A consumer brand for garden and pool goods wants a cordless robotic pool cleaner, made for it under contract. The buyers own small and medium family pools with flat floors. They want to drop the cleaner in, leave it, and lift it out clean, with no hose or floating cable. Many are older, so it must be light, shed its water when lifted, and open for emptying without tools.

It works in chlorinated or salted water at 10 to 35 °C and lies in the sun between runs. Leaves, sand and grit must stay inside when it stops. Children use the same pool, so fingers must be kept from fast-moving parts.

It sells in the lower middle of the market, so cost weighs heavily, but returns for leaks would cost the brand more than the parts do. The brand already stocks a charger, and the cleaner must take it.

The maker is a plastics moulder with a hand assembly line. Its tools may have straight slides, but no collapsing or unscrewing cores. Assembly uses screwdrivers and simple fixtures.

| Target or limit | Value |
|---|---|
| Yearly volume | 50,000 |
| Run time on one charge | 1.5 h |
| Flat floor cleaned on one charge | 60 m² |
| Water depth | up to 3 m, IP68 |
| Width, any direction | 340 mm at most |
| Height | 200 mm at most |
| Dry mass | 3.5 kg at most |
| Upward pull when carried | 200 N |
| Wet debris carried | 1 kg |
| Draining when lifted | four fifths of the water out in 15 s |
| Gaps leading to fast-moving parts, when closed | 5 mm at most |
| Charger | 12.6 V, 3 A, plug 5.5 x 2.1 mm |

**Design reasoning**

**Moving and cleaning with the same water**

1. **Load cases.** At 3 m the water presses with 0.03 MPa. Lifted full, the robot weighs about 70 N (3 kg dry, about 3 litres of water, 1 kg of debris), so the 200 N pull allows for a jerk of nearly three times. About two thirds of it passes the joint between top and bowl.

2. **Jets drive it, not wheels.** The robot weighs only about 5 N under water. At a friction of 0.3, driven wheels would pull with 1.5 N, and they need geared motors and more sealed shafts. The cleaning water can push instead: an estimated 72 l/min through a 27 x 24 mm outlet leaves at 1.85 m/s, so thrust is 1.2 kg/s x 1.85 = 2.2 N. At 10 m/min the drag is about ½ x 1000 x 0.03 m² x 0.167² = 0.4 N, plus an estimated 0.3 N for the brushes.

3. **Two pumps, not one with a diverter.** Reversing one jet needs a moving valve in gritty water and a sealed shaft to work it. A second motor costs 250 g, but reversing is then only electrical. The pumps stand 55 mm apart and blow in opposite directions. A hinged flap shuts the idle outlet, so the running pump can't draw water back through it.

4. **Motor and battery.** The charger fixes three lithium cells in series, 11.1 V. Each impeller, 40 mm across, sits directly on a 12 V motor. It needs 0.044 N m at 2,600 rpm; the motor stalls at 0.17 N m. The current is 1.55 A, so 1.5 h takes 2.33 Ah of the pack's 2.6 Ah.

**A dry pod through the middle of the dirt**

5. **Place of the pod.** The pod is 73.5 mm high. Under the bowl it would add about 50 mm of debris space to a 172 mm stack and break the 200 mm limit. So it stands in a collar through the bowl, and hangs from the lid. It leaves with the lid, and the bowl is free to empty.

6. **Seals.** Cup and cover are PC-ABS with 3.5 mm walls. A 3 mm O-ring in a 2.3 mm groove is squeezed 23%, and the water's pressure helps to close the joint. Spring-loaded FKM lip seals run on the 3.17 mm shafts. The cup's floor sees about 1.24 x 0.03 x (56/3.5)² = 9.5 MPa.

7. **Ballast.** Without ballast the pod is close to neutral: about 0.9 kg against 0.8 litre displaced. Two 4 mm steel plates low in the cup add about 0.37 kg and keep the robot upright. They stay dry, so zinc plating is enough.

8. **Wires.** Everything electrical is in the pod, and no cable crosses a moving joint. Battery, charger, switch, motors and lamp each have their own type of plug. Spare wire is stowed along the cup's wall, so the cover can lie beside the cup while it is plugged in.

**Catching dirt and keeping it**

9. **Inlets.** Two slots, 88 x 15 mm, lie fore and aft. A shoe round each narrows the gap to the floor to about 900 mm², so 0.6 l/s sweeps the floor at 0.6 to 0.7 m/s. The brush lies inboard, and the leading inlet meets the dirt first. Acetal flaps sink shut over the ducts when the pumps stop.

10. **Filter.** A flat ring above the dirt gives about 310 cm² of open mesh, so water passes at under 40 mm/s. It has no gasket; suction draws its frame up against the lid and pod.

11. **Draining.** A silicone flap behind a grille at each end is held shut by suction, and bent open by the water when the robot is lifted. A mesh behind it keeps sand in.

**Covering the floor without steering**

12. **Floating axles.** Straight runs would repeat one track, and a steering motor would need another seal. Each axle turns in one round eye and one slot with 0.7 mm of float each way. It tilts about 2.1° and flips at each reversal. With a 160 mm wheelbase the arc is 80 / tan 2.1° = 2.2 m, somewhat wider with slip. The carriers can also be set by hand in 10° notches.

**Lifting and opening**

13. **Handle.** It is a hollow arch over an opening about 84 mm wide and 35 mm high. Two 3.5 mm screws carry 100 N each. With about 7 mm of thread, the shear is 100 / (π x 2.7 x 7) = 1.7 MPa.

14. **Four latches, not two.** Two would open with two hands, and need half the parts and recesses. But held only at its sides, the rim would gape an estimated 4.6 mm at front and rear when carried full, past the bowl's 1.2 mm tongue, and that outweighs the saving. Each hook's seat is an arc about its pin, so the load can't swing it open.

**Making**

- Moulding suits 50,000 a year for all the shells. Outer faces have about 1° of draft, cored faces 0.6°. Slides are straight. At front and rear the core of the latch's recess stands through the drain's slide, which waits until the core has left.
- ASA for lid, turret, handle and outlet flaps, which lie in the sun; ABS for bowl, grilles, scrolls and eye plate; acetal for latches, inlet flaps, wheels and carriers; PP for filter frame and brush holders; glass-filled PP for impellers.
- Silicone boot and plug are pressed in shut moulds and stripped off.
- Meshes, drain flaps and foam pads are die-cut; ballast is stamped.
- Bought: motors, seals, battery, switch, charging socket, connectors, brush strips, pins and screws.

**Assembly and service**

1. Fit inlet flaps, drains, brushes and wheels to the bowl, then lay in the filter.
2. Bond the liner under the handle, screw the handle to the turret, hang the flaps, and screw the turret to the lid.
3. Fit switch, socket, electrodes and ballast to the cup.
4. Fit seals, motors, board and battery to the cover, and plug in.
5. Close the pod with eight screws and test it with air.
6. Add eye plate, impellers and scrolls, hang the pod under the lid, and press in the latches' pins.
7. Lower the top on the bowl and clip on the latches.

The user opens the latches, lifts the top off, then the filter. Switch and charging socket are under the robot, so it must be tipped to reach them. A stalled pump blows a fuse inside the pod, and that needs a workshop. The controller must cut a stalled motor first; that isn't shown yet.

**Check against the brief**

- Volume, 50,000: not shown. Cycle times and the hand work, with 50 screws, must be added up.
- Run time, 1.5 h: to be tested. The pumps take 90% of a new pack's charge, so a cold or aged pack may fall short; it needs cells of higher capacity.
- 60 m²: likely missed. One 88 mm swath without overlap needs 7.6 m/min; the estimated 10 m/min leaves little for overlap. It sweeps 79 m²; on random tracks e^(-79/60) = 27% would stay dirty, so the inlets must be wider or the robot faster.
- 3 m, IP68: to be tested, above all the shaft seals after long running in grit.
- Width: met, 300 mm of 340.
- Height: met, 172 mm of 200.
- Mass: met on an estimate of 3.0 kg of 3.5; to be weighed.
- 200 N pull: to be tested. The handle's screws are lightly loaded; the latches' hooks and pins are still to be worked out. Four latches halve the rim's free span against two, and its opening falls with about the fourth power of the span: 4.6 / 2⁴ = 0.29 mm when full, and 0.29 x 200 / 70 = 0.8 mm at 200 N, less than the bowl's 1.2 mm tongue.
- 1 kg of debris: to be tested. Sand fits easily; leaves may fill the bowl before they weigh 1 kg. Then it must be deeper; 28 mm of height is free.
- Draining: to be tested. The estimate is 11 s with a clean mesh, longer with a dirty one. The open flap leaves only the lower ends of the grille's slots free; if that area takes over 15 s, they must be larger.
- Finger gaps: met when closed; the widest slot in the outlet is 4.5 mm. With the top off, only the switch and the water sensing keep the pumps still, and a child's finger could pass the 5.5 to 8 mm between pod and lid to the impellers. So a ring on the pod's cover narrows that way to 4.5 mm. It leaves about 1,700 mm² for the water, against 707 mm² in a pump's eye; the flow it costs has still to be measured.
- Charger: met, with a matching socket and three cells in series: 3 x 4.2 = 12.6 V, and they take 4 A.
- Chlorine, salt and sun: not shown. Bowl and latches lie in the sun too, and chlorine attacks acetal, so stabilised or other materials must be chosen and aged, and the battery's heat measured.
- Dirt kept in at a stop: to be tested. If a leaf props an inlet flap open, the flap must be heavier.
- The filter has no gasket, so some fine silt will pass its edges.
- Cost: not costed; it must be before release.

design.py (build123d, millimetres) builds the pieces and their assembly, and ends with product, the parts list, where each made piece names the folder of its shop programs. Its other words: bodies: what moves as one, the first standing still; joins: how the copies of a body hold; joints: a tree, each at 0 in the pose drawn; after: joints that move first; holds_by: the pair that keeps a setting, or hand, or load; lifted: off the floor for this move; stops: copies that meet at the end of a range; rolls: how it runs on the floor; cables: drawn only; order: each copy with the way it comes from, and how far; show: about six seconds of the product at work; comes_out: pulls right out; along: threaded on before the wire is fixed; flexes: a piece that bends as the hinge; limbs: a latch, tab or flap that bends as part of its piece; yearly: how many are made in a year; spec: the ratings, loads, sizes and flows of such a product; turn: leaves its place by turning; drives: what moves each axis; tools: tool points with their payload. Part 1 of 3:

FILE: design.py
"""Cordless pool floor cleaner. Two pumps in a sealed pod draw water through the bowl and its filter, and drive the robot by their jets."""
import functools
import math

from build123d import *

# Heights are measured from the pool's floor. The jets lie along y; "front" is -y.

# Mouldings
WALL, THIN_WALL, RIB = 3.5, 3.0, 2.0
DRAFT, CORE_DRAFT = 1.0, 0.6
LEAD_IN = 0.4
PLAY = 0.2
SMALL_PILOT, SMALL_HOLE, SMALL_BOSS = 2.3, 3.2, 6.4  # for 2.9 tapping screws
LARGE_PILOT, LARGE_HOLE, LARGE_BOSS = 2.7, 3.8, 7.0  # for 3.5 tapping screws
HINGE_PIN, PIN_PRESS, LIGHT_PRESS = 2.0, 0.1, 0.015  # on a pin's plain shank; its knurl, 0.25 larger, holds it and is not drawn

# Lid
LID_R, RIM_Z = 150.0, 72.0
BEVEL_FOOT, BEVEL_TOP = (149.9, 72.9), (146.5, 77.3)
LID_MID = (110.0, 87.9)
DECK_R, DECK_Z = 72.0, 94.5
SKIRT_R, GROOVE_Z = 147.6, 73.4  # takes the bowl's tongue
LID_RIB_R = 82.0
TURRET_SCREWS = [(x, y) for x in (-48, 48) for y in (-28, 28)]
TOWER_D, TOWER_Z = 12.0, 116.0
SPIGOT_R, SPIGOT_SPAN = 67.0, 80.0  # centres the turret
LID_SPRUES, LID_SPRUE_D = [(-46, 0), (46, 0)], 5.2  # their stubs stay on the deck, under the turret

# Turret and handle: a dome, with an opening that runs through it along x
TURRET_R, TURRET_LEAN = 70.4, 7.4
SHOULDER_Z, SHOULDER_R, CROWN_R = 126.0, 46.0, 86.0
EDGE_BLEND, TROUGH_BLEND = 2.0, 1.5  # on the outer and the inner edge of the chamfer round the opening
# A quarter of each loop of the opening, from its floor to its crown: the middle one first, the chamfer's inner edge last
OPENING = [
    [(0, 0, 126), (0, 15, 126), (0, 27, 126.2), (0, 35.5, 127.3), (0, 40.5, 130.3), (0, 41.8, 135), (0, 39, 143), (0, 33, 150.5), (0, 24, 156.5), (0, 12, 160.4), (0, 0, 161.5)],
    [(12, 0, 127.7), (12, 16.5, 127.7), (11.2, 28.5, 127.8), (9.3, 37, 128.5), (7.2, 41.4, 130.9), (5.3, 42.6, 135.3), (4.3, 39.7, 143.4), (3.8, 33.6, 150.9), (3.6, 24.4, 156.9), (3.5, 12.2, 160.8), (3.5, 0, 161.9)],
    [(24, 0, 130.1), (23.5, 18.2, 130.1), (21.5, 31, 130), (17.5, 39.5, 130.2), (13.4, 43.8, 132.1), (9.9, 44.6, 136.1), (8, 41.3, 144.3), (7.2, 35, 151.8), (6.8, 25.4, 158), (6.6, 12.6, 161.9), (6.6, 0, 163)],
    [(36, 0, 130.8), (34.5, 20, 130.8), (30, 33.6, 130.8), (24, 42.4, 131.1), (18.3, 46.7, 132.9), (13.6, 47, 137.1), (11, 43.4, 145.4), (9.9, 36.8, 152.9), (9.4, 26.6, 159.2), (9.1, 13.2, 163.2), (9.1, 0, 164.3)],
    [(48, 0, 130.8), (45, 21.8, 130.8), (38.2, 36.2, 130.9), (30.1, 45.3, 131.5), (22.5, 49.9, 133.7), (16.7, 49.9, 138.2), (13.6, 45.9, 146.7), (12.2, 38.9, 154.2), (11.6, 28.1, 160.6), (11.2, 13.8, 164.7), (11.2, 0, 165.8)],
    [(60.4, 0, 130.8), (55.6, 23.6, 130.8), (46.2, 38.8, 131), (36, 48.2, 132), (26.3, 53.1, 134.5), (19.4, 52.9, 139.3), (15.8, 48.5, 148), (14.1, 41.2, 155.6), (13.4, 29.7, 162.2), (13.1, 14.5, 166.4), (13, 0, 167.5)],
]
CHAMFER_EDGE = [(66.6, 0, 123.4), (61.3, 26, 123.4), (51, 42.7, 124.2), (40, 52.8, 126.3), (28.3, 58.8, 131.3), (19.2, 58.3, 141.3), (15.2, 52.9, 150.5), (13.3, 45.6, 157.5), (12.6, 33, 164.2), (12.3, 16, 169.4), (12.2, 0, 171)]
SEAM_Y, SEAM_Z, SEAM_SLOPE, SEAM_FLAT_Z = 52.9, 139.1, 21.0, 134.5  # the slanted faces on which the handle stands; the joint runs on across its back
HANDLE_WALL, LINER_LAP = 2.5, 0.5  # the liner's joint lies this far up the handle's edge
HOLLOW_PLAN = [(9.0, 0), (9.2, 30), (9.6, 39), (14, 46), (30, 70)]  # a quarter of the handle's hollow, seen from above
HANDLE_SCREWS, HANDLE_SEAT_Z = [(0, -51), (0, 51)], 135.0
GATE_LAND_Y, GATE_LAND_SIZE = 61.1, (4.0, 1.5)  # the gate is trimmed on a small flat at the handle's rear foot

# Outlets
FRAME_Y, FRAME_LEAN = 73.3, 10.3  # the face on which a flap shuts, at its foot
FRAME = [(DECK_Z, 17.5, 26.0, 65.1), (129.0, 17.3, 24.0, 60.9), (131.7, 15.0, 22.0, 61.0)]  # height, half width, and where its blend meets the dome
FRAME_CAP = (135.0, 11.0, 16.0, 61.0, 63.2)
OUTLET_W, OUTLET_Z0, OUTLET_Z1 = 27.0, 96.5, 120.5
VENT_W, VENT_Z0, VENT_Z1 = 8.0, 124.8, 127.2  # behind each flap; it lets the air out of the turret
PIVOT_UP, PIVOT_OUT = 43.2, 0.7  # the flap's pivot, along the frame's face and proud of it
LUG_X, LUG_T, LUG_R = 11.3, 2.7, 3.0
FLAP_W, FLAP_TOP, FLAP_BOTTOM, FLAP_T, FLAP_CORNER, FLAP_CROWN = 35.0, 5.3, 43.0, 2.6, 3.2, 200.0
LIP_LENGTH, LIP_RISE, LIP_LAND = 5.5, 2.2, 1.2
KNUCKLE_X, KNUCKLE_R, HEEL = 7.3, 2.7, (3.95, 1.6)
FLAP_PIN_X, FLAP_PIN_L = 7.6, 6.0
FLAP_THROAT, FLAP_THROAT_ANGLE = 1.75, 65.0  # a flap that is forced past its stop comes off its pins unbroken
OUTLET_SWING = 80

# Bowl
BOWL_R, BOWL_LEAN, BOWL_SIDE_R, BOWL_CORNER_R = 149.7, 10.0, 97.0, 24.0
BOWL_Z = 12.0  # the underside of bowl and pod
FLOOR_Z = BOWL_Z + WALL
TONGUE_R0, TONGUE_R1, TONGUE_Z = 145.7, 147.3, 73.2
COLLAR_R, COLLAR_T = 60.6, 3.0  # at its top
FILTER_RESTS, FLOOR_RIBS, FLOOR_RIB_R, FLOOR_RIB_Z = 8, (-20, 0, 20), 70.0, 32.0
NICHE_W, NICHE_Y, NICHE_Z, NICHE_T = 74.0, 100.0, 46.0, 2.7
DRAIN_SLOTS, DRAIN_SLOT, DRAIN_PITCH, DRAIN_Z0, DRAIN_Z1 = 9, 1.5, 3.0, 17.5, 31.0  # each side of the middle
DRAIN_SCREW_X, DRAIN_SCREW_Z = 22.0, 38.3
DRAIN_FLAP_W, DRAIN_FLAP_T, DRAIN_LAP, DRAIN_RAIL, DRAIN_SQUEEZE = 66.0, 0.5, 1.0, 1.2, 0.1
GRILLE_Y, GRILLE_T, GRILLE_Z0, GRILLE_Z1, GRILLE_POST = 110.0, 2.0, 13.0, 45.3, 7.0
GRILLE_SLOTS, GRILLE_SLOT, GRILLE_PITCH = 13, 1.2, 2.3
GRILLE_SLOT_Z = 15.0  # the open flap lies on the grille's back, and the water leaves by the slots' ends below it
INLET_L, INLET_Y0, INLET_Y1, INLET_Z, DUCT_T = 88.0, 69.0, 84.0, 34.0, 2.0
INLET_FLAP_T, INLET_HINGE_Y, TRUNNION_D, INLET_TAIL_X, INLET_SCREW_X = 2.0, 91.7, 3.0, 23.5, 29.7
INLET_HINGE_Z = INLET_Z + INLET_FLAP_T / 2
CRADLE_Z = INLET_HINGE_Z + TRUNNION_D / 2 + PLAY
INLET_FIN, INLET_FIN_T, INLET_STOP, INLET_SWING = 5.0, 2.8, 3.8, 70
BRUSH_Y, BRUSH_T, BRUSH_SCREW_X = 63.6, 2.0, 51.0  # each brush follows its inlet, and keeps the dirt under it
SHOE_LIP_Z, SHOE_CHEEK_Z = 8.0, 4.0  # the brush holder runs round the inlet, and narrows the gap to the floor
STRIP_L, STRIP_W, STRIP_H, TUFTS, TUFT_SLOT, TUFT_Z = INLET_L, 6.0, 3.0, 22, 3.6, -0.3  # the soft tufts bend on the floor

# Latches
LATCH_X, LATCH_Z, LATCH_W, LATCH_KNUCKLE_W, LATCH_KNUCKLE_R, LATCH_LUG_R = 145.5, 68.6, 40.0, 31.4, 3.0, 2.6
MIDDLE_LUG_W = 3.6  # it carries the middle of the pin
LATCH_BACK = [(144.6, 65.3), (143.2, 60.0), (141.1, 54.0), (135.6, 42.4)]
LATCH_LIP_X, LATCH_LIP_W, LATCH_LIP_T, LATCH_LIP_CORNER, LATCH_LIP_BLEND = 144.2, 38.0, 2.8, 4.0, 2.0
# The springy hook and its seat in the bowl, as radius from the pin and degrees inward from plumb
HOOK_R, HOOK_T, HOOK_TIP_T, HOOK_W, HOOK_FILLETS = 16.0, 2.0, 1.0, 22.0, (0.8, 1.5)
HOOK_ROOT, HOOK_BEAD, HOOK_TIP, HOOK_CATCH = 12.0, 52.0, 59.0, 0.6
LEDGE_FROM, LEDGE_TO = 24.0, 47.0
RECESS_X, RECESS_Z = 121.0, 62.0  # room for a fingertip behind the latch's foot
RAMP_X, RAMP_LAND, RAMP_Z, RAMP_SAG = 132.4, 1.2, 55.0, 0.8  # a ramp from the rim down to the ledge swings a hanging latch aside as the top is lowered
CLIP_THROAT, CLIP_ANGLE = 1.6, 42.0  # the knuckle snaps on its pin
LATCH_SWING = 106

# Filter
FILTER_Z, FILTER_T, FILTER_R, FILTER_FLAT, FILTER_BORE = 66.0, 4.4, 144.2, 130.6, 60.3
FILTER_LIP_T, FILTER_LIP_H, FILTER_DRAFT = 1.8, 3.0, 2.0  # one lip laps the lid's ring, the other the pod's skirt
FILTER_GIVE = 0.4  # under its rim and over its hub, so that it never holds the lid off the bowl; the suction draws it up against ring and skirt
GRIP_W, GRIP_T, GRIP_H = 32.0, 2.4, 14.0
FILTER_RIM, FILTER_RIB, FILTER_MID_R, FILTER_SPOKES = 10.0, 4.4, 103.0, 12
SLEEVE_R, SLEEVE_T, SLEEVE_L, SLEEVE_FLARE = 64.2, 2.4, 8.0, 0.7  # it drops over the bowl's collar, and is too short to jam
MESH_T, MESH_MARGIN = 0.3, 2.0

# Wheels
WHEEL_X, WHEEL_Y, WHEEL_D, WHEEL_W = 81.5, 80.0, 45.0, 15.0
TREAD_W, TREAD_STEP = 7.0, 0.8
AXLE_D, AXLE_L, HUB_D, HUB_W, WEB_T, WEB_HOLES = 4.0, 24.0, 9.6, 16.2, 3.0, 6
# Each axle turns with its wheel, in one round eye and one slot. At a reversal it rolls to the slot's other end, and the robot leaves on a new arc
AXLE_EYE, AXLE_FLOAT = 4.3, 0.7
WELL_R, WELL_Z = 25.5, 50.0
CROWN_D, CROWN_T, FORK_X, FORK_T, FORK_W, EYE_R = 29.4, 3.5, 8.3, 3.5, 16.0, 5.5
STEM_D, STEM_BOSS_D, STEM_BOSS_Z = 8.0, 14.0, 59.0
FRICTION_CORD, FRICTION_GAP = 2.5, 2.15  # a squeezed O-ring draws the carrier's two teeth into their notches
TOOTH_R, TOOTH_W, TOOTH_H, STEER_STEP = (10.0, 14.0), 1.4, 0.3, 10
STEM_Z = STEM_BOSS_Z + FRICTION_GAP
PEG_W, PEG_R, PEG_ARC, STEER = 3.0, 10.5, 18, 20

# Pod
POD_R0, POD_R1, POD_Z = 59.0, 60.0, 82.0
COVER_Z = POD_Z + WALL
FLANGE_R, FLANGE_T, POD_SKIRT_T = 65.5, 4.4, 2.0
SEAL_BORE, SEAL_CORD, SEAL_GROOVE_W, SEAL_GROOVE_H = 119.0, 3.0, 4.0, 2.3
POD_SCREWS, POD_SCREW_R = 8, 68.0
HANGERS, HANGER_R = 4, 71.5
SWITCH_WELL_D, JACK_WELL_D, POD_WELL_Z, JACK_X = 23.4, 13.0, 20.0, -37.0
SWITCH_D, SWITCH_FLAT, BEZEL_D, BEZEL_T, SWITCH_Z = 12.0, 11.3, 18.0, 1.5, 35.5
BEZEL_SEAT_D, BEZEL_Z = 14.4, POD_WELL_Z - 1.2  # the bezel seats on this ring when the boot's lip is squeezed by a fifth
BUTTON_D, BUTTON_STROKE, SWITCH_TABS = 8.0, 2.0, (-4.5, -1.5, 1.5, 4.5)
JACK_D, JACK_FLAT, JACK_L, JACK_FLANGE_D = 8.0, 7.4, 13.0, 12.0  # socket for a 5.5 x 2.1 plug
JACK_CORD, JACK_GROOVE_D, JACK_GROOVE_H, PLUG_PRESS = 1.0, 10.6, 0.8, 0.45
TETHER_L, TETHER_W, TETHER_ANGLE, TETHER_SQUEEZE, PULL_TAB_L, PULL_TAB_RISE = 27.0, 4.0, -33.0, 0.3, 10.0, 4.0
BOOT_D, BOOT_T, BOOT_LIP, BOOT_Z = 21.0, 1.4, 1.5, 12.5
ELECTRODES, ELECTRODE_Z = [(-33, -21), (-33, 21)], 26.0
BALLAST_R, BALLAST_T, BALLAST_PLATES = 54.0, 4.0, 2
BALLAST_WINDOW, BALLAST_WINDOW_X, BALLAST_WINDOW_R = (36.0, 78.0), -2.0, 10.0
BALLAST_SCREW_R, BALLAST_SCREW_ANGLE, BALLAST_NOTCH, BALLAST_JACK_D, BALLAST_HOLE_D = 49.0, 60.0, 7.2, 20.0, 9.0
BALLAST_Z = FLOOR_Z + BALLAST_PLATES * BALLAST_T
BATTERY, BATTERY_X, CRADLE_DEPTH = (19.0, 69.0, 56.0), 30.5, 20.0  # three 18650 cells side by side, sleeved
CRADLE_R, COVER_RIB_X, COVER_RIB_Z = 55.7, -19.5, 76.5
PAD = (16.0, 60.0, 2.0)
DESICCANT, DESICCANT_AT = (16.0, 10.0, 6.0), (-31.0, 33.0)
BOARD_R, BOARD_EDGE, BOARD_HALF, BOARD_T, BOARD_Z = 54.0, 20.0, 48.0, 1.6, 74.0  # it hangs under the cover, parts down
BOARD_HOLES = [(25.5, -41.0), (25.5, 41.0), (49.0, 0.0)]
SUPPLY_SOCKETS, CHARGE_SOCKETS = {"battery": (25.0, -7.5)}, {"charger": (38.5, 0.0)}
SWITCH_SOCKETS, LAMP_SOCKETS = {"switch": (25.0, 4.5)}, {"lamp": (33.5, 9.0)}
POWER_SOCKETS = {"front motor": (25.0, -30.5), "rear motor": (25.0, -20.0)}
SIGNAL_SOCKETS = {"thermistor": (40.5, 9.0), "electrodes": (47.5, 9.0)}
SUPPLY_PITCH, SUPPLY_SOCKET, SUPPLY_MATED = 5.0, (8.5, 10.0, 9.4), 17.5  # JST NV
CHARGE_PITCH, CHARGE_SOCKET, CHARGE_MATED = 3.0, (4.4, 9.7, 9.9), 17.6  # Molex Micro-Fit
POWER_PITCH, POWER_PIN_HOLE, POWER_SOCKET, POWER_MATED = 3.96, 1.7, (8.5, 7.9, 9.4), 16.5  # JST VH
SWITCH_PITCH, SWITCH_SOCKET = 2 * POWER_PITCH, (8.5, 11.8, 9.4)  # JST VH, three ways with the middle one empty
SIGNAL_PITCH, SIGNAL_SOCKET, SIGNAL_MATED = 2.0, (4.5, 5.9, 6.0), 8.0  # JST PH
LAMP_PITCH, LAMP_SOCKET, LAMP_MATED = 1.5, (3.5, 4.5, 4.5), 5.6  # JST ZH

# Pumps
PUMP_Y = 27.5
MOTOR_D, MOTOR_L, MOTOR_PILOT_D, MOTOR_PILOT_L, MOTOR_SCREW_X = 36.0, 57.0, 13.0, 4.5, 12.5  # the face of a size 550 motor
MOTOR_TABS = [(-10.0, -7.0), (-10.0, 7.0)]
SHAFT_D, SHAFT_FLAT, SHAFT_L, SHAFT_PLAY = 3.17, 2.7, 30.0, 0.15
SHAFT_NOSE, SHAFT_RAMP = (0.5, 1.2), 30.0  # the chamfered end and the run-out of the flat ease the seal's lip over them
CLIP_GROOVE, CLIP_D, CLIP_T = 2.3, 6.0, 0.6  # DIN 6799
LIP_SEAL_D, LIP_SEAL_L, LIP_PRESS, SEAT_PRESS = 10.0, 4.0, 0.15, 0.25
LIP_SEAL_Z = POD_Z + MOTOR_PILOT_L + PLAY
PLATE_Z, EYE_D = OUTLET_Z0 - THIN_WALL, 30.0
PLATE_SIDE, PLATE_NECK, PLATE_END = (34.0, 42.0), (15.5, 63.5), 69.5
FINGER_GAP, GUARD_R, GUARD_X = 4.5, 64.0, 22.0  # the ring on the pod's cover that guards both eyes
CUTWATER_R, SCROLL = 21.4, [(0, 22.2), (90, 24.8), (212, 30.5)]  # angle and radius, from the cutwater on
SCROLL_T, SCROLL_EARS, EAR_T, EAR_PILOT_D = 2.0, [(-26.0, -5.5), (26.0, -42.0)], 3.0, 5.4
MOUTH_GAP, VANES, VANE_PITCH, VANE_T, VANE_Y, VANE_FOOT = 0.3, 4, 5.6, 1.2, (54.0, 64.0), 1.5
IMPELLER_D, IMPELLER_GAP, IMPELLER_T, BLADES, BLADE_T, BLADE_H = 40.0, 1.0, 2.0, 5, 1.2, 10.0
BLADE = [(10.0, 0), (14.5, -40), (19.0, -70)]  # radius and angle; it is swept back at 24 degrees
DISC_Z = OUTLET_Z0 + IMPELLER_GAP + BLADE_H
IMPELLER_HUB_D, IMPELLER_HUB_Z, CLIP_Z = 7.6, DISC_Z - 5, DISC_Z + IMPELLER_T + SHAFT_PLAY

# Washers
WASHER_D, WASHER_T = 9.0, 0.8  # DIN 9021 M3
STEM_WASHER_HOLE, STEM_WASHER_D, STEM_WASHER_T = 4.3, 12.0, 1.0  # DIN 9021 M4
BONDED_D, BONDED_T = 7.5, 1.0
TAG_L, TAG_T = 8.0, 0.6


def slope(angle):
    return math.tan(math.radians(angle))


def polar(r, angle):
    return r * math.cos(math.radians(angle)), r * math.sin(math.radians(angle))


def turned(*points):
    """The solid that a half section of (radius, height) points sweeps about z."""
    with BuildPart() as part:
        with BuildSketch(Plane.XZ):
            Polygon(*points, align=None)
        revolve(axis=Axis.Z)
    return part.part


def rod(d, z0, z1):
    return turned((0, z0), (d / 2, z0), (d / 2, z1), (0, z1))


def post(d, root, tip, draft=DRAFT):
    """A drafted round post, d across at its tip."""
    return turned((0, root), (d / 2 + abs(tip - root) * slope(draft), root), (d / 2, tip), (0, tip))


def bore(d, mouth, floor, draft=CORE_DRAFT):
    """A cored hole, d across behind the lead-in at its mouth."""
    neck = mouth + math.copysign(LEAD_IN, floor - mouth)
    return turned((0, mouth), (d / 2 + LEAD_IN, mouth), (d / 2, neck), (d / 2 - abs(floor - neck) * slope(draft), floor), (0, floor))


def block(x0, x1, y0, y1, root, tip, draft=DRAFT):
    """A drafted block, with these sizes at its tip."""
    grow = 2 * abs(tip - root) * slope(draft)
    with BuildPart() as part:
        with BuildSketch(Plane(((x0 + x1) / 2, (y0 + y1) / 2, root), x_dir=(1, 0, 0), z_dir=(0, 0, tip - root))):
            Rectangle(x1 - x0 + grow, y1 - y0 + grow)
        extrude(amount=abs(tip - root), taper=draft)
    return part.part


def slab(x0, x1, y0, y1, z0, z1):
    return Solid.make_box(x1 - x0, y1 - y0, z1 - z0, Plane((x0, y0, z0)))


def prism(plane, points, half):
    with BuildPart() as part:
        with BuildSketch(plane):
            Polygon(*points, align=None)
        extrude(amount=half, both=True)
    return part.part


def both_ends():
    """The front and the rear, or the two sides: half a turn apart."""
    return PolarLocations(0, 2)


def all_sides():
    """The places of the four latches: a quarter turn apart."""
    return PolarLocations(0, 4)


FRONT = Plane.XZ  # x, height, and the distance toward the front
FRAME_FACE = Plane((0, -FRAME_Y, DECK_Z), x_dir=(1, 0, 0), z_dir=(0, -1, slope(FRAME_LEAN)))
FLAP_PLACE = FRAME_FACE.location * Pos(0, PIVOT_UP, PIVOT_OUT)
LATCH_PLACE = FRONT.location * Pos(LATCH_X, LATCH_Z)
WHEEL_PLACES = [Rot(0, 0, end) * Pos(x, -WHEEL_Y) for end in (0, 180) for x in (-WHEEL_X, WHEEL_X)]
POD_SCREW_PLACES = [polar(POD_SCREW_R, (k + 0.5) * 360 / POD_SCREWS) for k in range(POD_SCREWS)]
HANGER_PLACES = [polar(HANGER_R, (k + 0.5) * 360 / HANGERS) for k in range(HANGERS)]
BALLAST_SCREWS = [polar(BALLAST_SCREW_R, BALLAST_SCREW_ANGLE + end) for end in (0, 180)]
EAR_PLACES = [(way * x, way * y) for way in (1, -1) for x, y in SCROLL_EARS]
MOTOR_SCREWS = [(x, y) for y in (-PUMP_Y, PUMP_Y) for x in (-MOTOR_SCREW_X, MOTOR_SCREW_X)]
BOARD_SCREWS = [(-x, y) for x, y in BOARD_HOLES]
GATE_LAND_AT = Vector(0, GATE_LAND_Y, SEAM_Z + (GATE_LAND_Y - SEAM_Y) * slope(SEAM_SLOPE))
PLUG_PLACE = Pos(JACK_X, 0) * Rot(0, 0, TETHER_ANGLE)
TETHER_END = PLUG_PLACE * Pos(TETHER_L, 0)


# ---------------------------------------------------------------- Turret and handle

def loop(quarter, side):
    """A closed curve round the opening, from a quarter of it."""
    half = [Vector(side * p.X, p.Y, p.Z) for p in quarter]
    points = half + [Vector(p.X, -p.Y, p.Z) for p in half[-2:0:-1]]
    return Wire([Edge.make_spline(points, periodic=True, parameters=list(range(len(points) + 1)))])


def inward(row, k, across):
    """The way into the material at a loop's point k."""
    along = row[k + 1] - row[k - 1] if 0 < k < len(row) - 1 else Vector(0, -1 if k else 1, 0)
    return along.cross(across).normalized()


@functools.cache
def opening(wall=0.0):
    """The way through the handle, with the trough and the chamfers; with a wall, that and the shell round it."""
    rows = [[Vector(p) for p in row] for row in OPENING]
    chamfer_ways = [Vector(p) - q for p, q in zip(CHAMFER_EDGE, rows[-1])]
    moved = []
    for i, row in enumerate(rows):
        ways = [b - a if i else Vector(1, 0, 0) for a, b in zip(rows[i - 1], rows[min(i + 1, len(rows) - 1)])]
        normals = [inward(row, k, way) for k, way in enumerate(ways)]
        if row is rows[-1]:
            others = [inward(row, k, way) for k, way in enumerate(chamfer_ways)]
            normals = [(n + m) / (1 + n.dot(m)) for n, m in zip(normals, others)]
        moved.append([p + n * wall for p, n in zip(row, normals)])
    rim = [p + way * 1.3 for p, way in zip(moved[-1], chamfer_ways)]
    far = [Vector(LID_R, p.Y, p.Z) for p in rim]
    faces = Shell.make_loft([loop(row, -1) for row in moved[:0:-1]] + [loop(row, 1) for row in moved]).faces()
    for side in (1, -1):
        faces += Shell.make_loft([loop(row, side) for row in (moved[-1], rim, far)], ruled=True).faces() + [Face(loop(far, side))]
    return Solid(Shell(faces)).fix()


@functools.cache
def dome(wall=0.0):
    """The turret's cone, its shoulder, and the crown that the handle's back follows."""
    lean = math.radians(TURRET_LEAN)
    radius = lambda z: TURRET_R - wall / math.cos(lean) - (z - DECK_Z) * math.tan(lean)
    foot, top = DECK_Z - wall, SHOULDER_Z - wall * math.sin(lean)
    crown = math.degrees(math.asin((radius(top) - (SHOULDER_R - wall) * math.cos(lean)) / (CROWN_R - SHOULDER_R)))
    with BuildPart() as part:
        with BuildSketch(Plane.XZ):
            with BuildLine():
                cone = Line((radius(foot), foot), (radius(top), top))
                shoulder = JernArc(cone @ 1, cone % 1, SHOULDER_R - wall, 90 - TURRET_LEAN - crown)
                cap = JernArc(shoulder @ 1, shoulder % 1, CROWN_R - wall, crown)
                Polyline(cap @ 1, (0, foot), cone @ 0)
            make_face()
        revolve(axis=Axis.Z)
    return part.part


@functools.cache
def skin(wall=0.0):
    """Turret and handle as one body; with a wall, the room in them."""
    with BuildPart() as part:
        add(dome(wall))
        add(opening(wall), mode=Mode.SUBTRACT)
        if not wall:
            fillet(part.edges(Select.NEW), EDGE_BLEND)
    return part.part


def under_seam(drop=0.0):
    """All that lies below the handle's feet."""
    near, far = SEAM_Y - (SEAM_Z - SEAM_FLAT_Z) / slope(SEAM_SLOPE), LID_R
    half = [(near, SEAM_FLAT_Z - drop), (far, SEAM_Z + (far - SEAM_Y) * slope(SEAM_SLOPE) - drop), (far, 0)]
    return prism(Plane.YZ, half + [(-y, z) for y, z in half[::-1]], LID_R)


def under_strap(lap=LINER_LAP):
    """All that lies inside the joint between the handle and its liner."""
    edge = [Vector(p) + (Vector(q) - Vector(p)).normalized() * lap for p, q in zip(OPENING[-1], CHAMFER_EDGE)]
    with BuildPart() as part:
        add(Solid.extrude(Face(loop([Vector(LID_R, p.Y, p.Z) for p in edge], -1)), (2 * LID_R, 0, 0)))
    return part.part


def frame_y(z):
    return FRAME_Y - (z - DECK_Z) * slope(FRAME_LEAN)


def outlet_frame():
    """The raised frame round the front outlet, blended into the dome."""
    with BuildPart() as part:
        for z, half, blend_x, blend_y, y in [(*row, frame_y(row[0])) for row in FRAME] + [FRAME_CAP]:
            with BuildSketch(Plane.XY.offset(z)):
                with BuildLine():
                    sag = (y - blend_y) / 7
                    SagittaArc((half, -y), (blend_x, -blend_y), sag)
                    Polyline((blend_x, -blend_y), (blend_x - 2, 2 - blend_y), (2 - blend_x, 2 - blend_y), (-blend_x, -blend_y))
                    SagittaArc((-blend_x, -blend_y), (-half, -y), sag)
                    Line((-half, -y), (half, -y))
                make_face()
        loft(ruled=True)
    return part.part


def outlet_lug(side):
    y, z = FLAP_PLACE.position.Y, FLAP_PLACE.position.Z
    with BuildPart() as part:
        with BuildSketch(Plane.YZ):
            with BuildLine():
                nose = CenterArc((y, z), LUG_R, 100, 145)
                top, bottom = nose @ 0 - (nose % 0) * 2.4 * LUG_R, nose @ 1 + (nose % 1) * 2.4 * LUG_R
                Polyline(nose @ 1, bottom, top, nose @ 0)
            make_face()
        extrude(amount=FLAP_W, both=True)
        x0, x1 = sorted((side * (LUG_X + 0.1), side * (LUG_X + LUG_T - 0.1)))
        add(FRONT * block(x0, x1, z - FLAP_W, z + FLAP_W, -y - 3 * LUG_R, -y + LUG_R + 1, CORE_DRAFT), mode=Mode.INTERSECT)
        add(dome(THIN_WALL / 2), mode=Mode.SUBTRACT)
    return part.part


def behind_frame(inset):
    """All that lies more than inset behind the face of the front frame."""
    return FRAME_FACE * slab(-LID_R, LID_R, -LID_R, LID_R, -LID_R, -inset)


def make_turret():
    duct = OUTLET_W / 2 + SCROLL_T + LEAD_IN
    duct_room = block(-duct, duct, -2 * FRAME_Y, -SEAM_Y, DECK_Z - 1, VENT_Z1 + 0.8, CORE_DRAFT) & behind_frame(THIN_WALL)
    rims = [loop([Vector(p) for p in OPENING[-1]], side) for side in (1, -1)]
    with BuildPart() as part:
        add(skin() & under_seam())
        fillet(part.edges().filter_by(lambda edge: min(rim.distance_to(edge @ 0.5) for rim in rims) < 0.01), TROUGH_BLEND)
        add(skin(THIN_WALL) & under_seam(THIN_WALL), mode=Mode.SUBTRACT)
        with both_ends():
            add(outlet_frame() - dome(THIN_WALL / 2))
            add([outlet_lug(side) for side in (-1, 1)])
        # Room for the mouths of the scrolls, the outlets and the vents
        with both_ends():
            add(duct_room, mode=Mode.SUBTRACT)
            add(FRONT * block(-OUTLET_W / 2, OUTLET_W / 2, OUTLET_Z0, OUTLET_Z1, FRAME_Y + 1, SEAM_Y + 7, CORE_DRAFT), mode=Mode.SUBTRACT)
            add(FRONT * block(-VENT_W / 2, VENT_W / 2, VENT_Z0, VENT_Z1, FRAME_Y, SEAM_Y + 7, CORE_DRAFT), mode=Mode.SUBTRACT)
            add(FLAP_PLACE * Rot(0, 90, 0) * rod(HINGE_PIN - LIGHT_PRESS, -FLAP_W / 2, FLAP_W / 2), mode=Mode.SUBTRACT)
        # Sockets for the handle's bosses
        with Locations(HANDLE_SCREWS):
            add(post(LARGE_BOSS + 3.6, HANDLE_SEAT_Z + 1, HANDLE_SEAT_Z - THIN_WALL))
        with both_ends():
            add(Pos(HANDLE_SCREWS[0]) * rod(LARGE_BOSS + 3.7, HANDLE_SEAT_Z + 1, SEAM_Z + 1) & under_seam(1))
        with Locations(HANDLE_SCREWS):
            add(post(LARGE_BOSS + PLAY, SEAM_Z + 3, HANDLE_SEAT_Z), mode=Mode.SUBTRACT)
            add(rod(LARGE_HOLE, HANDLE_SEAT_Z - WALL, SEAM_Z), mode=Mode.SUBTRACT)
        # Bosses for the lid's screws
        deck = OPENING[-1][0][2] - THIN_WALL
        with Locations(TURRET_SCREWS):
            add(post(LARGE_BOSS, deck + 1, TOWER_Z) - bore(LARGE_PILOT, TOWER_Z, deck - 0.7))
    return part.part


@functools.cache
def arch():
    """The hollow handle, before it is parted into strap and liner."""
    half = [(x, -y) for x, y in HOLLOW_PLAN[:0:-1]] + HOLLOW_PLAN
    with BuildPart() as part:
        add(skin())
        add(skin(HANDLE_WALL) & prism(Plane.XY, half + [(-x, -y) for x, y in half], 2 * LID_R), mode=Mode.SUBTRACT)
        add(under_seam(), mode=Mode.SUBTRACT)
    return part.part


def spine():
    """The rib that runs under the handle's back from boss to boss, clear of the liner."""
    row = [Vector(p) for p in OPENING[0]]
    quarter = [p + inward(row, k, Vector(1, 0, 0)) * (HANDLE_WALL + 2 * PLAY) for k, p in enumerate(row) if p.Z > SEAM_Z]
    foot = quarter[0].Z - 2
    with BuildPart() as part:
        add(block(-0.6, 0.6, -TURRET_R, TURRET_R, CHAMFER_EDGE[-1][2], foot, CORE_DRAFT))
        with BuildSketch(Plane.YZ):
            with BuildLine():
                edge = Spline(*[(p.Y, p.Z) for p in quarter], *[(-p.Y, p.Z) for p in quarter[-2::-1]])
                Polyline(edge @ 1, (-quarter[0].Y - 1, foot), (quarter[0].Y + 1, foot), edge @ 0)
            make_face()
        extrude(amount=RIB, both=True, mode=Mode.SUBTRACT)
        add(dome(HANDLE_WALL / 2), mode=Mode.INTERSECT)
    return part.part


def make_handle():
    with BuildPart() as part:
        add(arch())
        add(under_strap(), mode=Mode.SUBTRACT)
        add(spine())
        add(Pos(GATE_LAND_AT) * slab(-GATE_LAND_SIZE[0] / 2, GATE_LAND_SIZE[0] / 2, -1.6, 0, -1, GATE_LAND_SIZE[1]) - under_seam())
        # A boss under each end reaches down into the turret
        with both_ends():
            add(Pos(HANDLE_SCREWS[0]) * Rot(0, 0, 90) * post(LARGE_BOSS, HANDLE_SEAT_Z + 25, HANDLE_SEAT_Z, CORE_DRAFT) & dome(HANDLE_WALL / 2))
        with Locations(HANDLE_SCREWS):
            add(bore(LARGE_PILOT, HANDLE_SEAT_Z, HANDLE_SEAT_Z + 15.5), mode=Mode.SUBTRACT)
    return part.part


def make_handle_liner():
    cheek = LARGE_BOSS / 2 + 2 * PLAY
    with BuildPart() as part:
        add(arch())
        # Two ribs in each foot straddle the handle's boss
        with both_ends():
            add([block(x, x + 1.2, -SEAM_Y - 2, -SEAM_Y + 10, SEAM_FLAT_Z, SEAM_Z + 4, CORE_DRAFT).moved(Pos(0, -0.9)) - under_seam() for x in (cheek, -cheek - 1.2)])
        add(under_strap(), mode=Mode.INTERSECT)
    return part.part


def flap_eye():
    """The eye of a knuckle, and its throat, which opens toward the turret."""
    with BuildSketch() as sketch:
        Circle((HINGE_PIN + PLAY) / 2)
        Rectangle(KNUCKLE_R + 0.3, FLAP_THROAT, rotation=-FLAP_THROAT_ANGLE, align=(Align.MIN, Align.CENTER))
    return sketch.sketch


def make_outlet_flap():
    """About its pivot: y runs up the frame's face, z away from it."""
    back, face = -PIVOT_OUT, FLAP_T - PIVOT_OUT
    with BuildPart() as part:
        with BuildSketch(Plane.YZ):
            with BuildLine():
                flat = Line((-FLAP_TOP + 1, face), (LIP_LENGTH - FLAP_BOTTOM, face))
                lip = TangentArc(flat @ 1, (LIP_LAND - FLAP_BOTTOM, face + LIP_RISE), tangent=flat % 1)
                Polyline(lip @ 1, (-FLAP_BOTTOM - 1, face + LIP_RISE), (-FLAP_BOTTOM - 1, back - 1), (-FLAP_TOP + 1, back - 1), flat @ 0)
            make_face()
        crown = Axis((0, 0, face - FLAP_CROWN), (0, 1, 0))
        revolve(part.pending_faces.pop().rotate(crown, -10), crown, 20)
        with BuildSketch(Plane.XY.offset(back)) as outline:
            with Locations((0, -(FLAP_TOP + FLAP_BOTTOM) / 2)):
                RectangleRounded(FLAP_W, FLAP_BOTTOM - FLAP_TOP, FLAP_CORNER)
        extrude(outline.sketch, amount=2 * FLAP_T + LIP_RISE, taper=DRAFT, mode=Mode.INTERSECT)
        # Knuckles; the heel on each meets the turret when the flap is wide open
        width = LUG_X - PLAY - 0.1 - KNUCKLE_X
        with BuildSketch(Plane.YZ.offset(KNUCKLE_X), Plane.YZ.offset(-KNUCKLE_X - width)) as knuckles:
            Circle(KNUCKLE_R)
            Polygon((-FLAP_TOP - 1.5, back), (2, back), HEEL, (HEEL[0] - 0.5, KNUCKLE_R - 0.3), (0, KNUCKLE_R - 0.2), (-FLAP_TOP - 1.5, face - 0.4), align=None)
            add(flap_eye(), mode=Mode.SUBTRACT)
        extrude(knuckles.sketch, amount=width, dir=(1, 0, 0))
    return part.part


# ---------------------------------------------------------------- Lid, latches and filter

def filter_outline(inset):
    """Round, with a flat at each latch."""
    with BuildSketch() as sketch:
        Circle(FILTER_R - inset)
        Rectangle(2 * (FILTER_FLAT - inset), 2 * (FILTER_FLAT - inset), mode=Mode.INTERSECT)
    return sketch.sketch


def plate_outline(grow=0.0):
    quarter = [(PLATE_SIDE[0] + grow, PLATE_SIDE[1] + grow / 2), (PLATE_NECK[0] + grow, PLATE_NECK[1] + grow / 2), (PLATE_NECK[0] + grow, PLATE_END + grow)]
    half = quarter + [(-x, y) for x, y in quarter[::-1]]
    with BuildSketch() as sketch:
        Polygon(*half, *[(-x, -y) for x, y in half], align=None)
    return sketch.sketch


def under_lid(depth):
    """All that lies more than depth under the lid's face, down to the filter."""
    low = FILTER_Z - 2
    with BuildPart() as part:
        with BuildSketch(Plane.XZ):
            with BuildLine():
                face = ThreePointArc(*[(r, z - depth) for r, z in ((DECK_R, DECK_Z), LID_MID, BEVEL_TOP)])
                Polyline(face @ 1, (BEVEL_TOP[0], low), (0, low), (0, DECK_Z - depth), face @ 0)
            make_face()
        revolve(axis=Axis.Z)
    return part.part


def latch_lug(y0, y1):
    top = RIM_Z + WALL
    with BuildPart() as part:
        with BuildSketch(Plane.XZ):
            with BuildLine():
                nose = CenterArc((LATCH_X, LATCH_Z), LATCH_LUG_R, 182, 177)
                Polyline(nose @ 1, (LATCH_X + LATCH_LUG_R + 0.06, RIM_Z + 0.5), (BEVEL_TOP[0] - 2, top + 1), (LATCH_X - LATCH_LUG_R - 0.3, top + 1), nose @ 0)
            make_face()
        extrude(amount=LATCH_W, both=True)
        add(block(FILTER_FLAT, LID_R, y0, y1, top + 2, LATCH_Z - LATCH_KNUCKLE_R, CORE_DRAFT), mode=Mode.INTERSECT)
    return part.part


def make_lid():
    press_z, inside, inset = FILTER_Z + FILTER_T, DECK_Z - WALL, FILTER_LIP_T + 2 * PLAY
    near, far = LATCH_KNUCKLE_W / 2 + 2 * PLAY, LATCH_W / 2 - PLAY
    with BuildPart() as seat:  # a ring and ribs that hold the filter down
        extrude(Pos(0, 0, DECK_Z) * filter_outline(inset), amount=press_z - DECK_Z, taper=DRAFT)
        with BuildPart(mode=Mode.SUBTRACT):
            extrude(Pos(0, 0, press_z) * filter_outline(inset + 2 * PLAY + RIB), amount=DECK_Z - press_z, taper=DRAFT)
            with PolarLocations(0, FILTER_SPOKES, 180 / FILTER_SPOKES):
                add(block(LID_RIB_R, FILTER_R, -RIB / 2, RIB / 2, DECK_Z, press_z, CORE_DRAFT), mode=Mode.SUBTRACT)
        add(turned((0, press_z - 1), (FILTER_MID_R, press_z - 1), (LID_RIB_R - 1, inside), (0, DECK_Z)), mode=Mode.SUBTRACT)
        add(under_lid(WALL / 2), mode=Mode.INTERSECT)
    with BuildPart() as part:
        with BuildSketch(Plane.XZ):
            with BuildLine():
                face = ThreePointArc((DECK_R, DECK_Z), LID_MID, BEVEL_TOP)
                back = ThreePointArc((DECK_R, inside), (LID_MID[0], LID_MID[1] - WALL), (BEVEL_TOP[0] - 0.5, BEVEL_TOP[1] - WALL))
                Polyline(face @ 1, BEVEL_FOOT, (LID_R, RIM_Z), (SKIRT_R, RIM_Z), (SKIRT_R - 0.1, GROOVE_Z), back @ 1)
                Polyline(face @ 0, (0, DECK_Z), (0, inside), back @ 0)
            make_face()
        revolve(axis=Axis.Z)
        add(seat.part)
        # The spigot and the hollow towers that carry the turret, and the way for the pumps
        add(turned((SPIGOT_R - RIB - LEAD_IN, DECK_Z), (SPIGOT_R, DECK_Z), (SPIGOT_R - LEAD_IN, DECK_Z + THIN_WALL), (SPIGOT_R - RIB - 0.3, DECK_Z + THIN_WALL)) & slab(-LID_R, LID_R, -SPIGOT_SPAN / 2, SPIGOT_SPAN / 2, 0, TOWER_Z))
        with Locations(TURRET_SCREWS):
            add(post(TOWER_D, DECK_Z, TOWER_Z))
            add(post(TOWER_D - 4.4, inside, TOWER_Z - THIN_WALL), mode=Mode.SUBTRACT)
            add(rod(LARGE_HOLE, inside, TOWER_Z), mode=Mode.SUBTRACT)
        with Locations(LID_SPRUES):
            add(post(LID_SPRUE_D, DECK_Z, TOWER_Z))
        extrude(Pos(0, 0, inside) * plate_outline(3 * PLAY), amount=WALL, mode=Mode.SUBTRACT)
        # Bosses from which the pod hangs
        with Locations(HANGER_PLACES):
            add(post(LARGE_BOSS, inside + 1, POD_Z))
            add(bore(LARGE_PILOT, POD_Z, inside + 1.2), mode=Mode.SUBTRACT)
        with all_sides():
            add([latch_lug(-far, -near), latch_lug(-MIDDLE_LUG_W / 2, MIDDLE_LUG_W / 2), latch_lug(near, far)])
            add(LATCH_PLACE * rod(HINGE_PIN - LIGHT_PRESS, -LATCH_W / 2, LATCH_W / 2), mode=Mode.SUBTRACT)
    return part.part


def ridged(points, width):
    """A profile that is drawn to both sides of z = 0, with draft."""
    with BuildPart() as part:
        with BuildSketch():
            Polygon(*points, align=None)
        extrude(amount=width / 2, both=True, taper=CORE_DRAFT)
    return part.part


def about_pin(r, angle):
    """A place r from the latch's pin, so many degrees inward from plumb."""
    return polar(r, -90 - angle)


def hook_outline(z):
    """The hook's section: it tapers from a filleted root to the bead that snaps behind the bowl's ledge."""
    less = abs(z) * slope(CORE_DRAFT)
    inner, tip = HOOK_R + less, HOOK_TIP - math.degrees(less / HOOK_R)
    outer = [(HOOK_T + PLAY, HOOK_ROOT), ((HOOK_T + HOOK_TIP_T) / 2, (LEDGE_FROM + HOOK_BEAD) / 2), (HOOK_TIP_T, tip)]
    start, end = (Vector(x - LATCH_X + PLAY, height - LATCH_Z) for x, height in LATCH_BACK[2:])
    stock = [start + (end - start) * along + Vector(into, 0) for along, into in ((-0.12, 0), (0.5, 0), (0.5, 1.9), (-0.12, 1.9))]
    with BuildSketch(Plane.XY.offset(z)) as sketch:
        with BuildLine():
            seat = ThreePointArc(*[about_pin(inner, angle) for angle in (HOOK_ROOT, LEDGE_FROM, LEDGE_TO + 0.5)])
            back = ThreePointArc(*[about_pin(HOOK_R + thick - less, angle) for thick, angle in outer])
            Polyline(seat @ 1, about_pin(inner - HOOK_CATCH, HOOK_BEAD), about_pin(inner + PLAY, tip), back @ 1)
            Line(seat @ 0, back @ 0)
        make_face()
        Polygon(*stock, align=None)
        for r, radius in zip((HOOK_R, HOOK_R + HOOK_T), HOOK_FILLETS):
            fillet(sketch.vertices().sort_by_distance(about_pin(r, HOOK_ROOT + 6))[0], radius)
    return sketch.sketch


def clip_outline(z):
    """The knuckle's eye, and the throat through which it snaps on its pin."""
    more = abs(z) * slope(CORE_DRAFT)
    r, throat, mouth = HINGE_PIN / 2 + 0.05 + more, CLIP_THROAT / 2 + more, CLIP_THROAT + more
    with BuildSketch(Plane.XY.offset(z).rotated((0, 0, 180 - CLIP_ANGLE))) as sketch:
        with BuildLine():
            eye = ThreePointArc((math.sqrt(r ** 2 - throat ** 2), throat), (-r, 0), (math.sqrt(r ** 2 - throat ** 2), -throat))
            Polyline(eye @ 1, (1.4, -throat), (4, -mouth), (4, mouth), (1.4, throat), eye @ 0)
        make_face()
    return sketch.sketch


def lug_gap():
    """The gap in the knuckle for the lid's middle lug."""
    half, reach = MIDDLE_LUG_W / 2 + 2 * PLAY, 2 * LATCH_KNUCKLE_R
    return Rot(-90, 0, 0) * block(-reach, reach, -half, half, reach, LATCH_BACK[0][1] - LATCH_Z - PLAY)


def make_latch():
    """About its pin, which lies along z. Its face is flush with the bowl's."""
    local = lambda points: [(x - LATCH_X, z - LATCH_Z) for x, z in points]
    (top_x, top_z), (low_x, low_z) = LATCH_BACK[0], LATCH_BACK[-1]
    half, end_r = LATCH_KNUCKLE_W / 2, LATCH_KNUCKLE_R - LATCH_KNUCKLE_W / 2 * slope(CORE_DRAFT)
    with BuildPart() as part:
        add(ridged(local([*LATCH_BACK, (LID_R + 1, low_z), (LID_R + 1, top_z)]), LATCH_W))
        add(ridged(local([(LATCH_X - 1.2, LATCH_Z - 1.5), (top_x - 0.4, top_z - 1.5), (LID_R + 1, top_z - 1.5), (LID_R + 1, LATCH_Z - 2.4), (LATCH_X + 2, LATCH_Z - 0.6)]), LATCH_KNUCKLE_W - 0.4))
        add(LATCH_PLACE.inverse() * basin(PLAY), mode=Mode.INTERSECT)
        add(turned((0, -half), (end_r, -half), (LATCH_KNUCKLE_R, 0), (end_r, half), (0, half)))
        loft([hook_outline(z) for z in (-HOOK_W / 2, 0, HOOK_W / 2)], ruled=True)
        with BuildPart():  # the finger lip
            with BuildSketch() as lip:
                throat, top = (low_x + 2.9, low_z + LATCH_LIP_T + 0.3), (low_x + 6, low_z + 8.5)
                Polygon(*local([(low_x + 1, low_z - PLAY), (LATCH_LIP_X, low_z - PLAY), (LATCH_LIP_X, low_z + LATCH_LIP_T - PLAY), throat, top, (top[0] - 1, top[1])]), align=None)
                fillet(lip.vertices().sort_by_distance(local([throat])[0])[0], LATCH_LIP_BLEND)
            extrude(amount=LATCH_LIP_W / 2, both=True, taper=CORE_DRAFT)
            with BuildSketch(Plane.XZ):
                with Locations((LATCH_LIP_X - LATCH_X - LATCH_W / 2, 0)):
                    RectangleRounded(LATCH_W + 0.1, LATCH_LIP_W + 0.1, LATCH_LIP_CORNER)
            extrude(amount=LATCH_W, mode=Mode.INTERSECT)
        loft([clip_outline(z) for z in (-half, 0, half)], ruled=True, mode=Mode.SUBTRACT)
        add(lug_gap(), mode=Mode.SUBTRACT)
    return part.part

def make_filter_mesh():
    with BuildPart() as part:
        with BuildSketch():
            add(filter_outline(MESH_MARGIN))
            Circle(FILTER_BORE + MESH_MARGIN, mode=Mode.SUBTRACT)
        extrude(amount=MESH_T)
    return part.part


def filter_grip(foot):
    with BuildPart() as part:
        add(turned(*[(FILTER_MID_R + side * thick / 2, z) for side, thick, z in ((-1, GRIP_T, foot), (1, GRIP_T, foot), (1, GRIP_T - 0.6, foot + GRIP_H), (-1, GRIP_T - 0.6, foot + GRIP_H))]))
        with BuildSketch(Plane.YZ):
            with Locations((0, foot + GRIP_H / 2)):
                outline = Trapezoid(GRIP_W, GRIP_H, 80)
            fillet(outline.vertices().group_by(Axis.Y)[-1], 4)
        extrude(amount=FILTER_R, mode=Mode.INTERSECT)
    return part.part


def make_filter_frame():
    """About the mesh, which it is moulded over."""
    with BuildSketch() as windows:
        add(filter_outline(FILTER_RIM))
        Circle(FILTER_BORE + FILTER_RIM, mode=Mode.SUBTRACT)
        with BuildSketch(mode=Mode.SUBTRACT):
            Circle(FILTER_MID_R + FILTER_RIB / 2)
            Circle(FILTER_MID_R - FILTER_RIB / 2, mode=Mode.SUBTRACT)
        with PolarLocations(FILTER_MID_R, FILTER_SPOKES, 180 / FILTER_SPOKES):
            Rectangle(FILTER_MID_R, FILTER_RIB, mode=Mode.SUBTRACT)
    middle, under, top = MESH_T / 2, (MESH_T - FILTER_T) / 2, (MESH_T + FILTER_T) / 2
    lean, crest = FILTER_LIP_H * slope(FILTER_DRAFT), top + FILTER_LIP_H
    with BuildPart() as part:
        extrude(Pos(0, 0, middle) * filter_outline(0), amount=crest - middle, taper=FILTER_DRAFT)
        extrude(Pos(0, 0, middle) * filter_outline(0), amount=under - middle, taper=FILTER_DRAFT)
        extrude(Pos(0, 0, crest) * filter_outline(FILTER_LIP_T - lean), amount=-FILTER_LIP_H, taper=FILTER_DRAFT, mode=Mode.SUBTRACT)
        add(post(2 * (FILTER_BORE + FILTER_LIP_T + PLAY), top, crest, FILTER_DRAFT))
        add(turned((0, under), (FILTER_BORE + lean, under), (FILTER_BORE, middle), (FILTER_BORE + 2 * LEAD_IN, crest), (0, crest)), mode=Mode.SUBTRACT)
        extrude(Pos(0, 0, middle) * windows.sketch, amount=FILTER_T / 2, both=True, taper=-FILTER_DRAFT, mode=Mode.SUBTRACT)
        add(turned((SLEEVE_R, under), (SLEEVE_R + SLEEVE_T, under), (SLEEVE_R + SLEEVE_T - PLAY, under - SLEEVE_L), (SLEEVE_R + SLEEVE_FLARE, under - SLEEVE_L)))
        with both_ends():  # two grips stand on the middle ring
            add(filter_grip(top))
        add(make_filter_mesh(), mode=Mode.SUBTRACT)
    return part.part


# ---------------------------------------------------------------- Bowl and what it carries

@functools.cache
def basin(wall=0.0):
    """The bowl's plain form; with a wall, the room in it."""
    lean = math.radians(BOWL_LEAN)
    centre = (BOWL_R - BOWL_SIDE_R * math.cos(lean), RIM_Z + BOWL_SIDE_R * math.sin(lean))
    turn = math.degrees(math.asin((centre[1] - BOWL_Z - BOWL_CORNER_R) / (BOWL_SIDE_R - BOWL_CORNER_R)))
    top = RIM_Z + wall
    start = math.degrees(math.asin((centre[1] - top) / (BOWL_SIDE_R - wall)))
    with BuildPart() as part:
        with BuildSketch(Plane.XZ):
            with BuildLine():
                side = CenterArc(centre, BOWL_SIDE_R - wall, -start, start - turn)
                corner = JernArc(side @ 1, side % 1, BOWL_CORNER_R - wall, turn - 90)
                Polyline(corner @ 1, (0, BOWL_Z + wall), (0, top), side @ 0)
            make_face()
        revolve(axis=Axis.Z)
    return part.part


def latch_seat(r, angle):
    return Vector(LATCH_X, LATCH_Z) + about_pin(r, angle)


def latch_recess():
    """The recess for the latch at +x, up to the ledge that its hook takes."""
    half, nose = LATCH_W / 2 + 2 * PLAY, latch_seat(HOOK_R, LEDGE_FROM)
    relief = latch_seat(HOOK_R - 2 * HOOK_CATCH, HOOK_BEAD + 1)
    with BuildPart() as part:
        with BuildSketch(Plane.XZ):
            with BuildLine():
                ledge = ThreePointArc(nose, latch_seat(HOOK_R, (LEDGE_FROM + LEDGE_TO) / 2), latch_seat(HOOK_R, LEDGE_TO))
                Polyline(ledge @ 1, relief, (relief.X - 1, RECESS_Z), (RECESS_X + 0.7, RECESS_Z), (RECESS_X, BOWL_Z), (LID_R + 5, BOWL_Z), (LID_R + 5, RAMP_Z), (nose.X, RAMP_Z), ledge @ 0)
            make_face()
        extrude(amount=LATCH_W, both=True)
        add(block(0, 2 * LID_R, -half, half, 0, RECESS_Z, CORE_DRAFT), mode=Mode.INTERSECT)
    return part.part


def latch_ramp():
    """The recess above the ledge; its back is the ramp."""
    half, nose, top = LATCH_W / 2 + 2 * PLAY, latch_seat(HOOK_R, LEDGE_FROM), RIM_Z + 2 * WALL
    with BuildPart() as part:
        with BuildSketch(Plane.XZ):
            with BuildLine():
                ramp = SagittaArc((RAMP_X, TONGUE_Z), (nose.X, RAMP_Z), -RAMP_SAG)
                Polyline(ramp @ 1, (LID_R + 5, RAMP_Z), (LID_R + 6, top), (RAMP_X, top), ramp @ 0)
            make_face()
        extrude(amount=LATCH_W, both=True)
        add(block(0, 2 * LID_R, -half, half, top, RAMP_Z, CORE_DRAFT), mode=Mode.INTERSECT)
    return part.part


def latch_wall():
    """The latch's recess with the wall round it."""
    half, top, roof = LATCH_W / 2 + 2 * PLAY + THIN_WALL, RIM_Z + 2 * WALL, RECESS_Z + THIN_WALL
    back, upper = RECESS_X - THIN_WALL, RAMP_X - RAMP_LAND
    outline = [(back - 0.2, BOWL_Z), (LID_R + 5, BOWL_Z), (LID_R + 5, top), (upper + 0.1, top), (upper - 0.1, roof), (back + 0.4, roof)]
    return prism(Plane.XZ, outline, LATCH_W) & block(0, 2 * LID_R, -half, half, 0, top, CORE_DRAFT)


def niche_wall():
    """The front niche with the wall round it."""
    return block(-NICHE_W / 2 - WALL, NICHE_W / 2 + WALL, -2 * LID_R, NICHE_T - NICHE_Y, BOWL_Z, NICHE_Z + WALL + 0.3, CORE_DRAFT)


def peg(swing, width, height):
    """The carrier's stop peg; with its swing and play, the slot in which it runs."""
    with BuildPart() as part:
        with BuildSketch(Plane.XY.offset(WELL_Z)):
            SlotArc(Edge.make_circle(PEG_R, start_angle=90 - PEG_ARC - swing, end_angle=90 + PEG_ARC + swing), width)
        extrude(amount=height)
    return part.part


def tooth(longer=0.0):
    """A tooth on the carrier's crown; a little longer, its notch."""
    section = [(-TOOTH_W / 2, WELL_Z), (TOOTH_W / 2, WELL_Z), (0, WELL_Z + TOOTH_H)]
    return prism(Plane.YZ.offset(sum(TOOTH_R) / 2), section, (TOOTH_R[1] - TOOTH_R[0]) / 2 + longer)


def wheel_arch(at):
    """It blunts the edge where a wheel's well comes out through the bowl's side."""
    return Solid.make_cylinder(WHEEL_D / 2, 2 * WELL_R, Plane((at.X, at.Y, WHEEL_D / 2), z_dir=at))
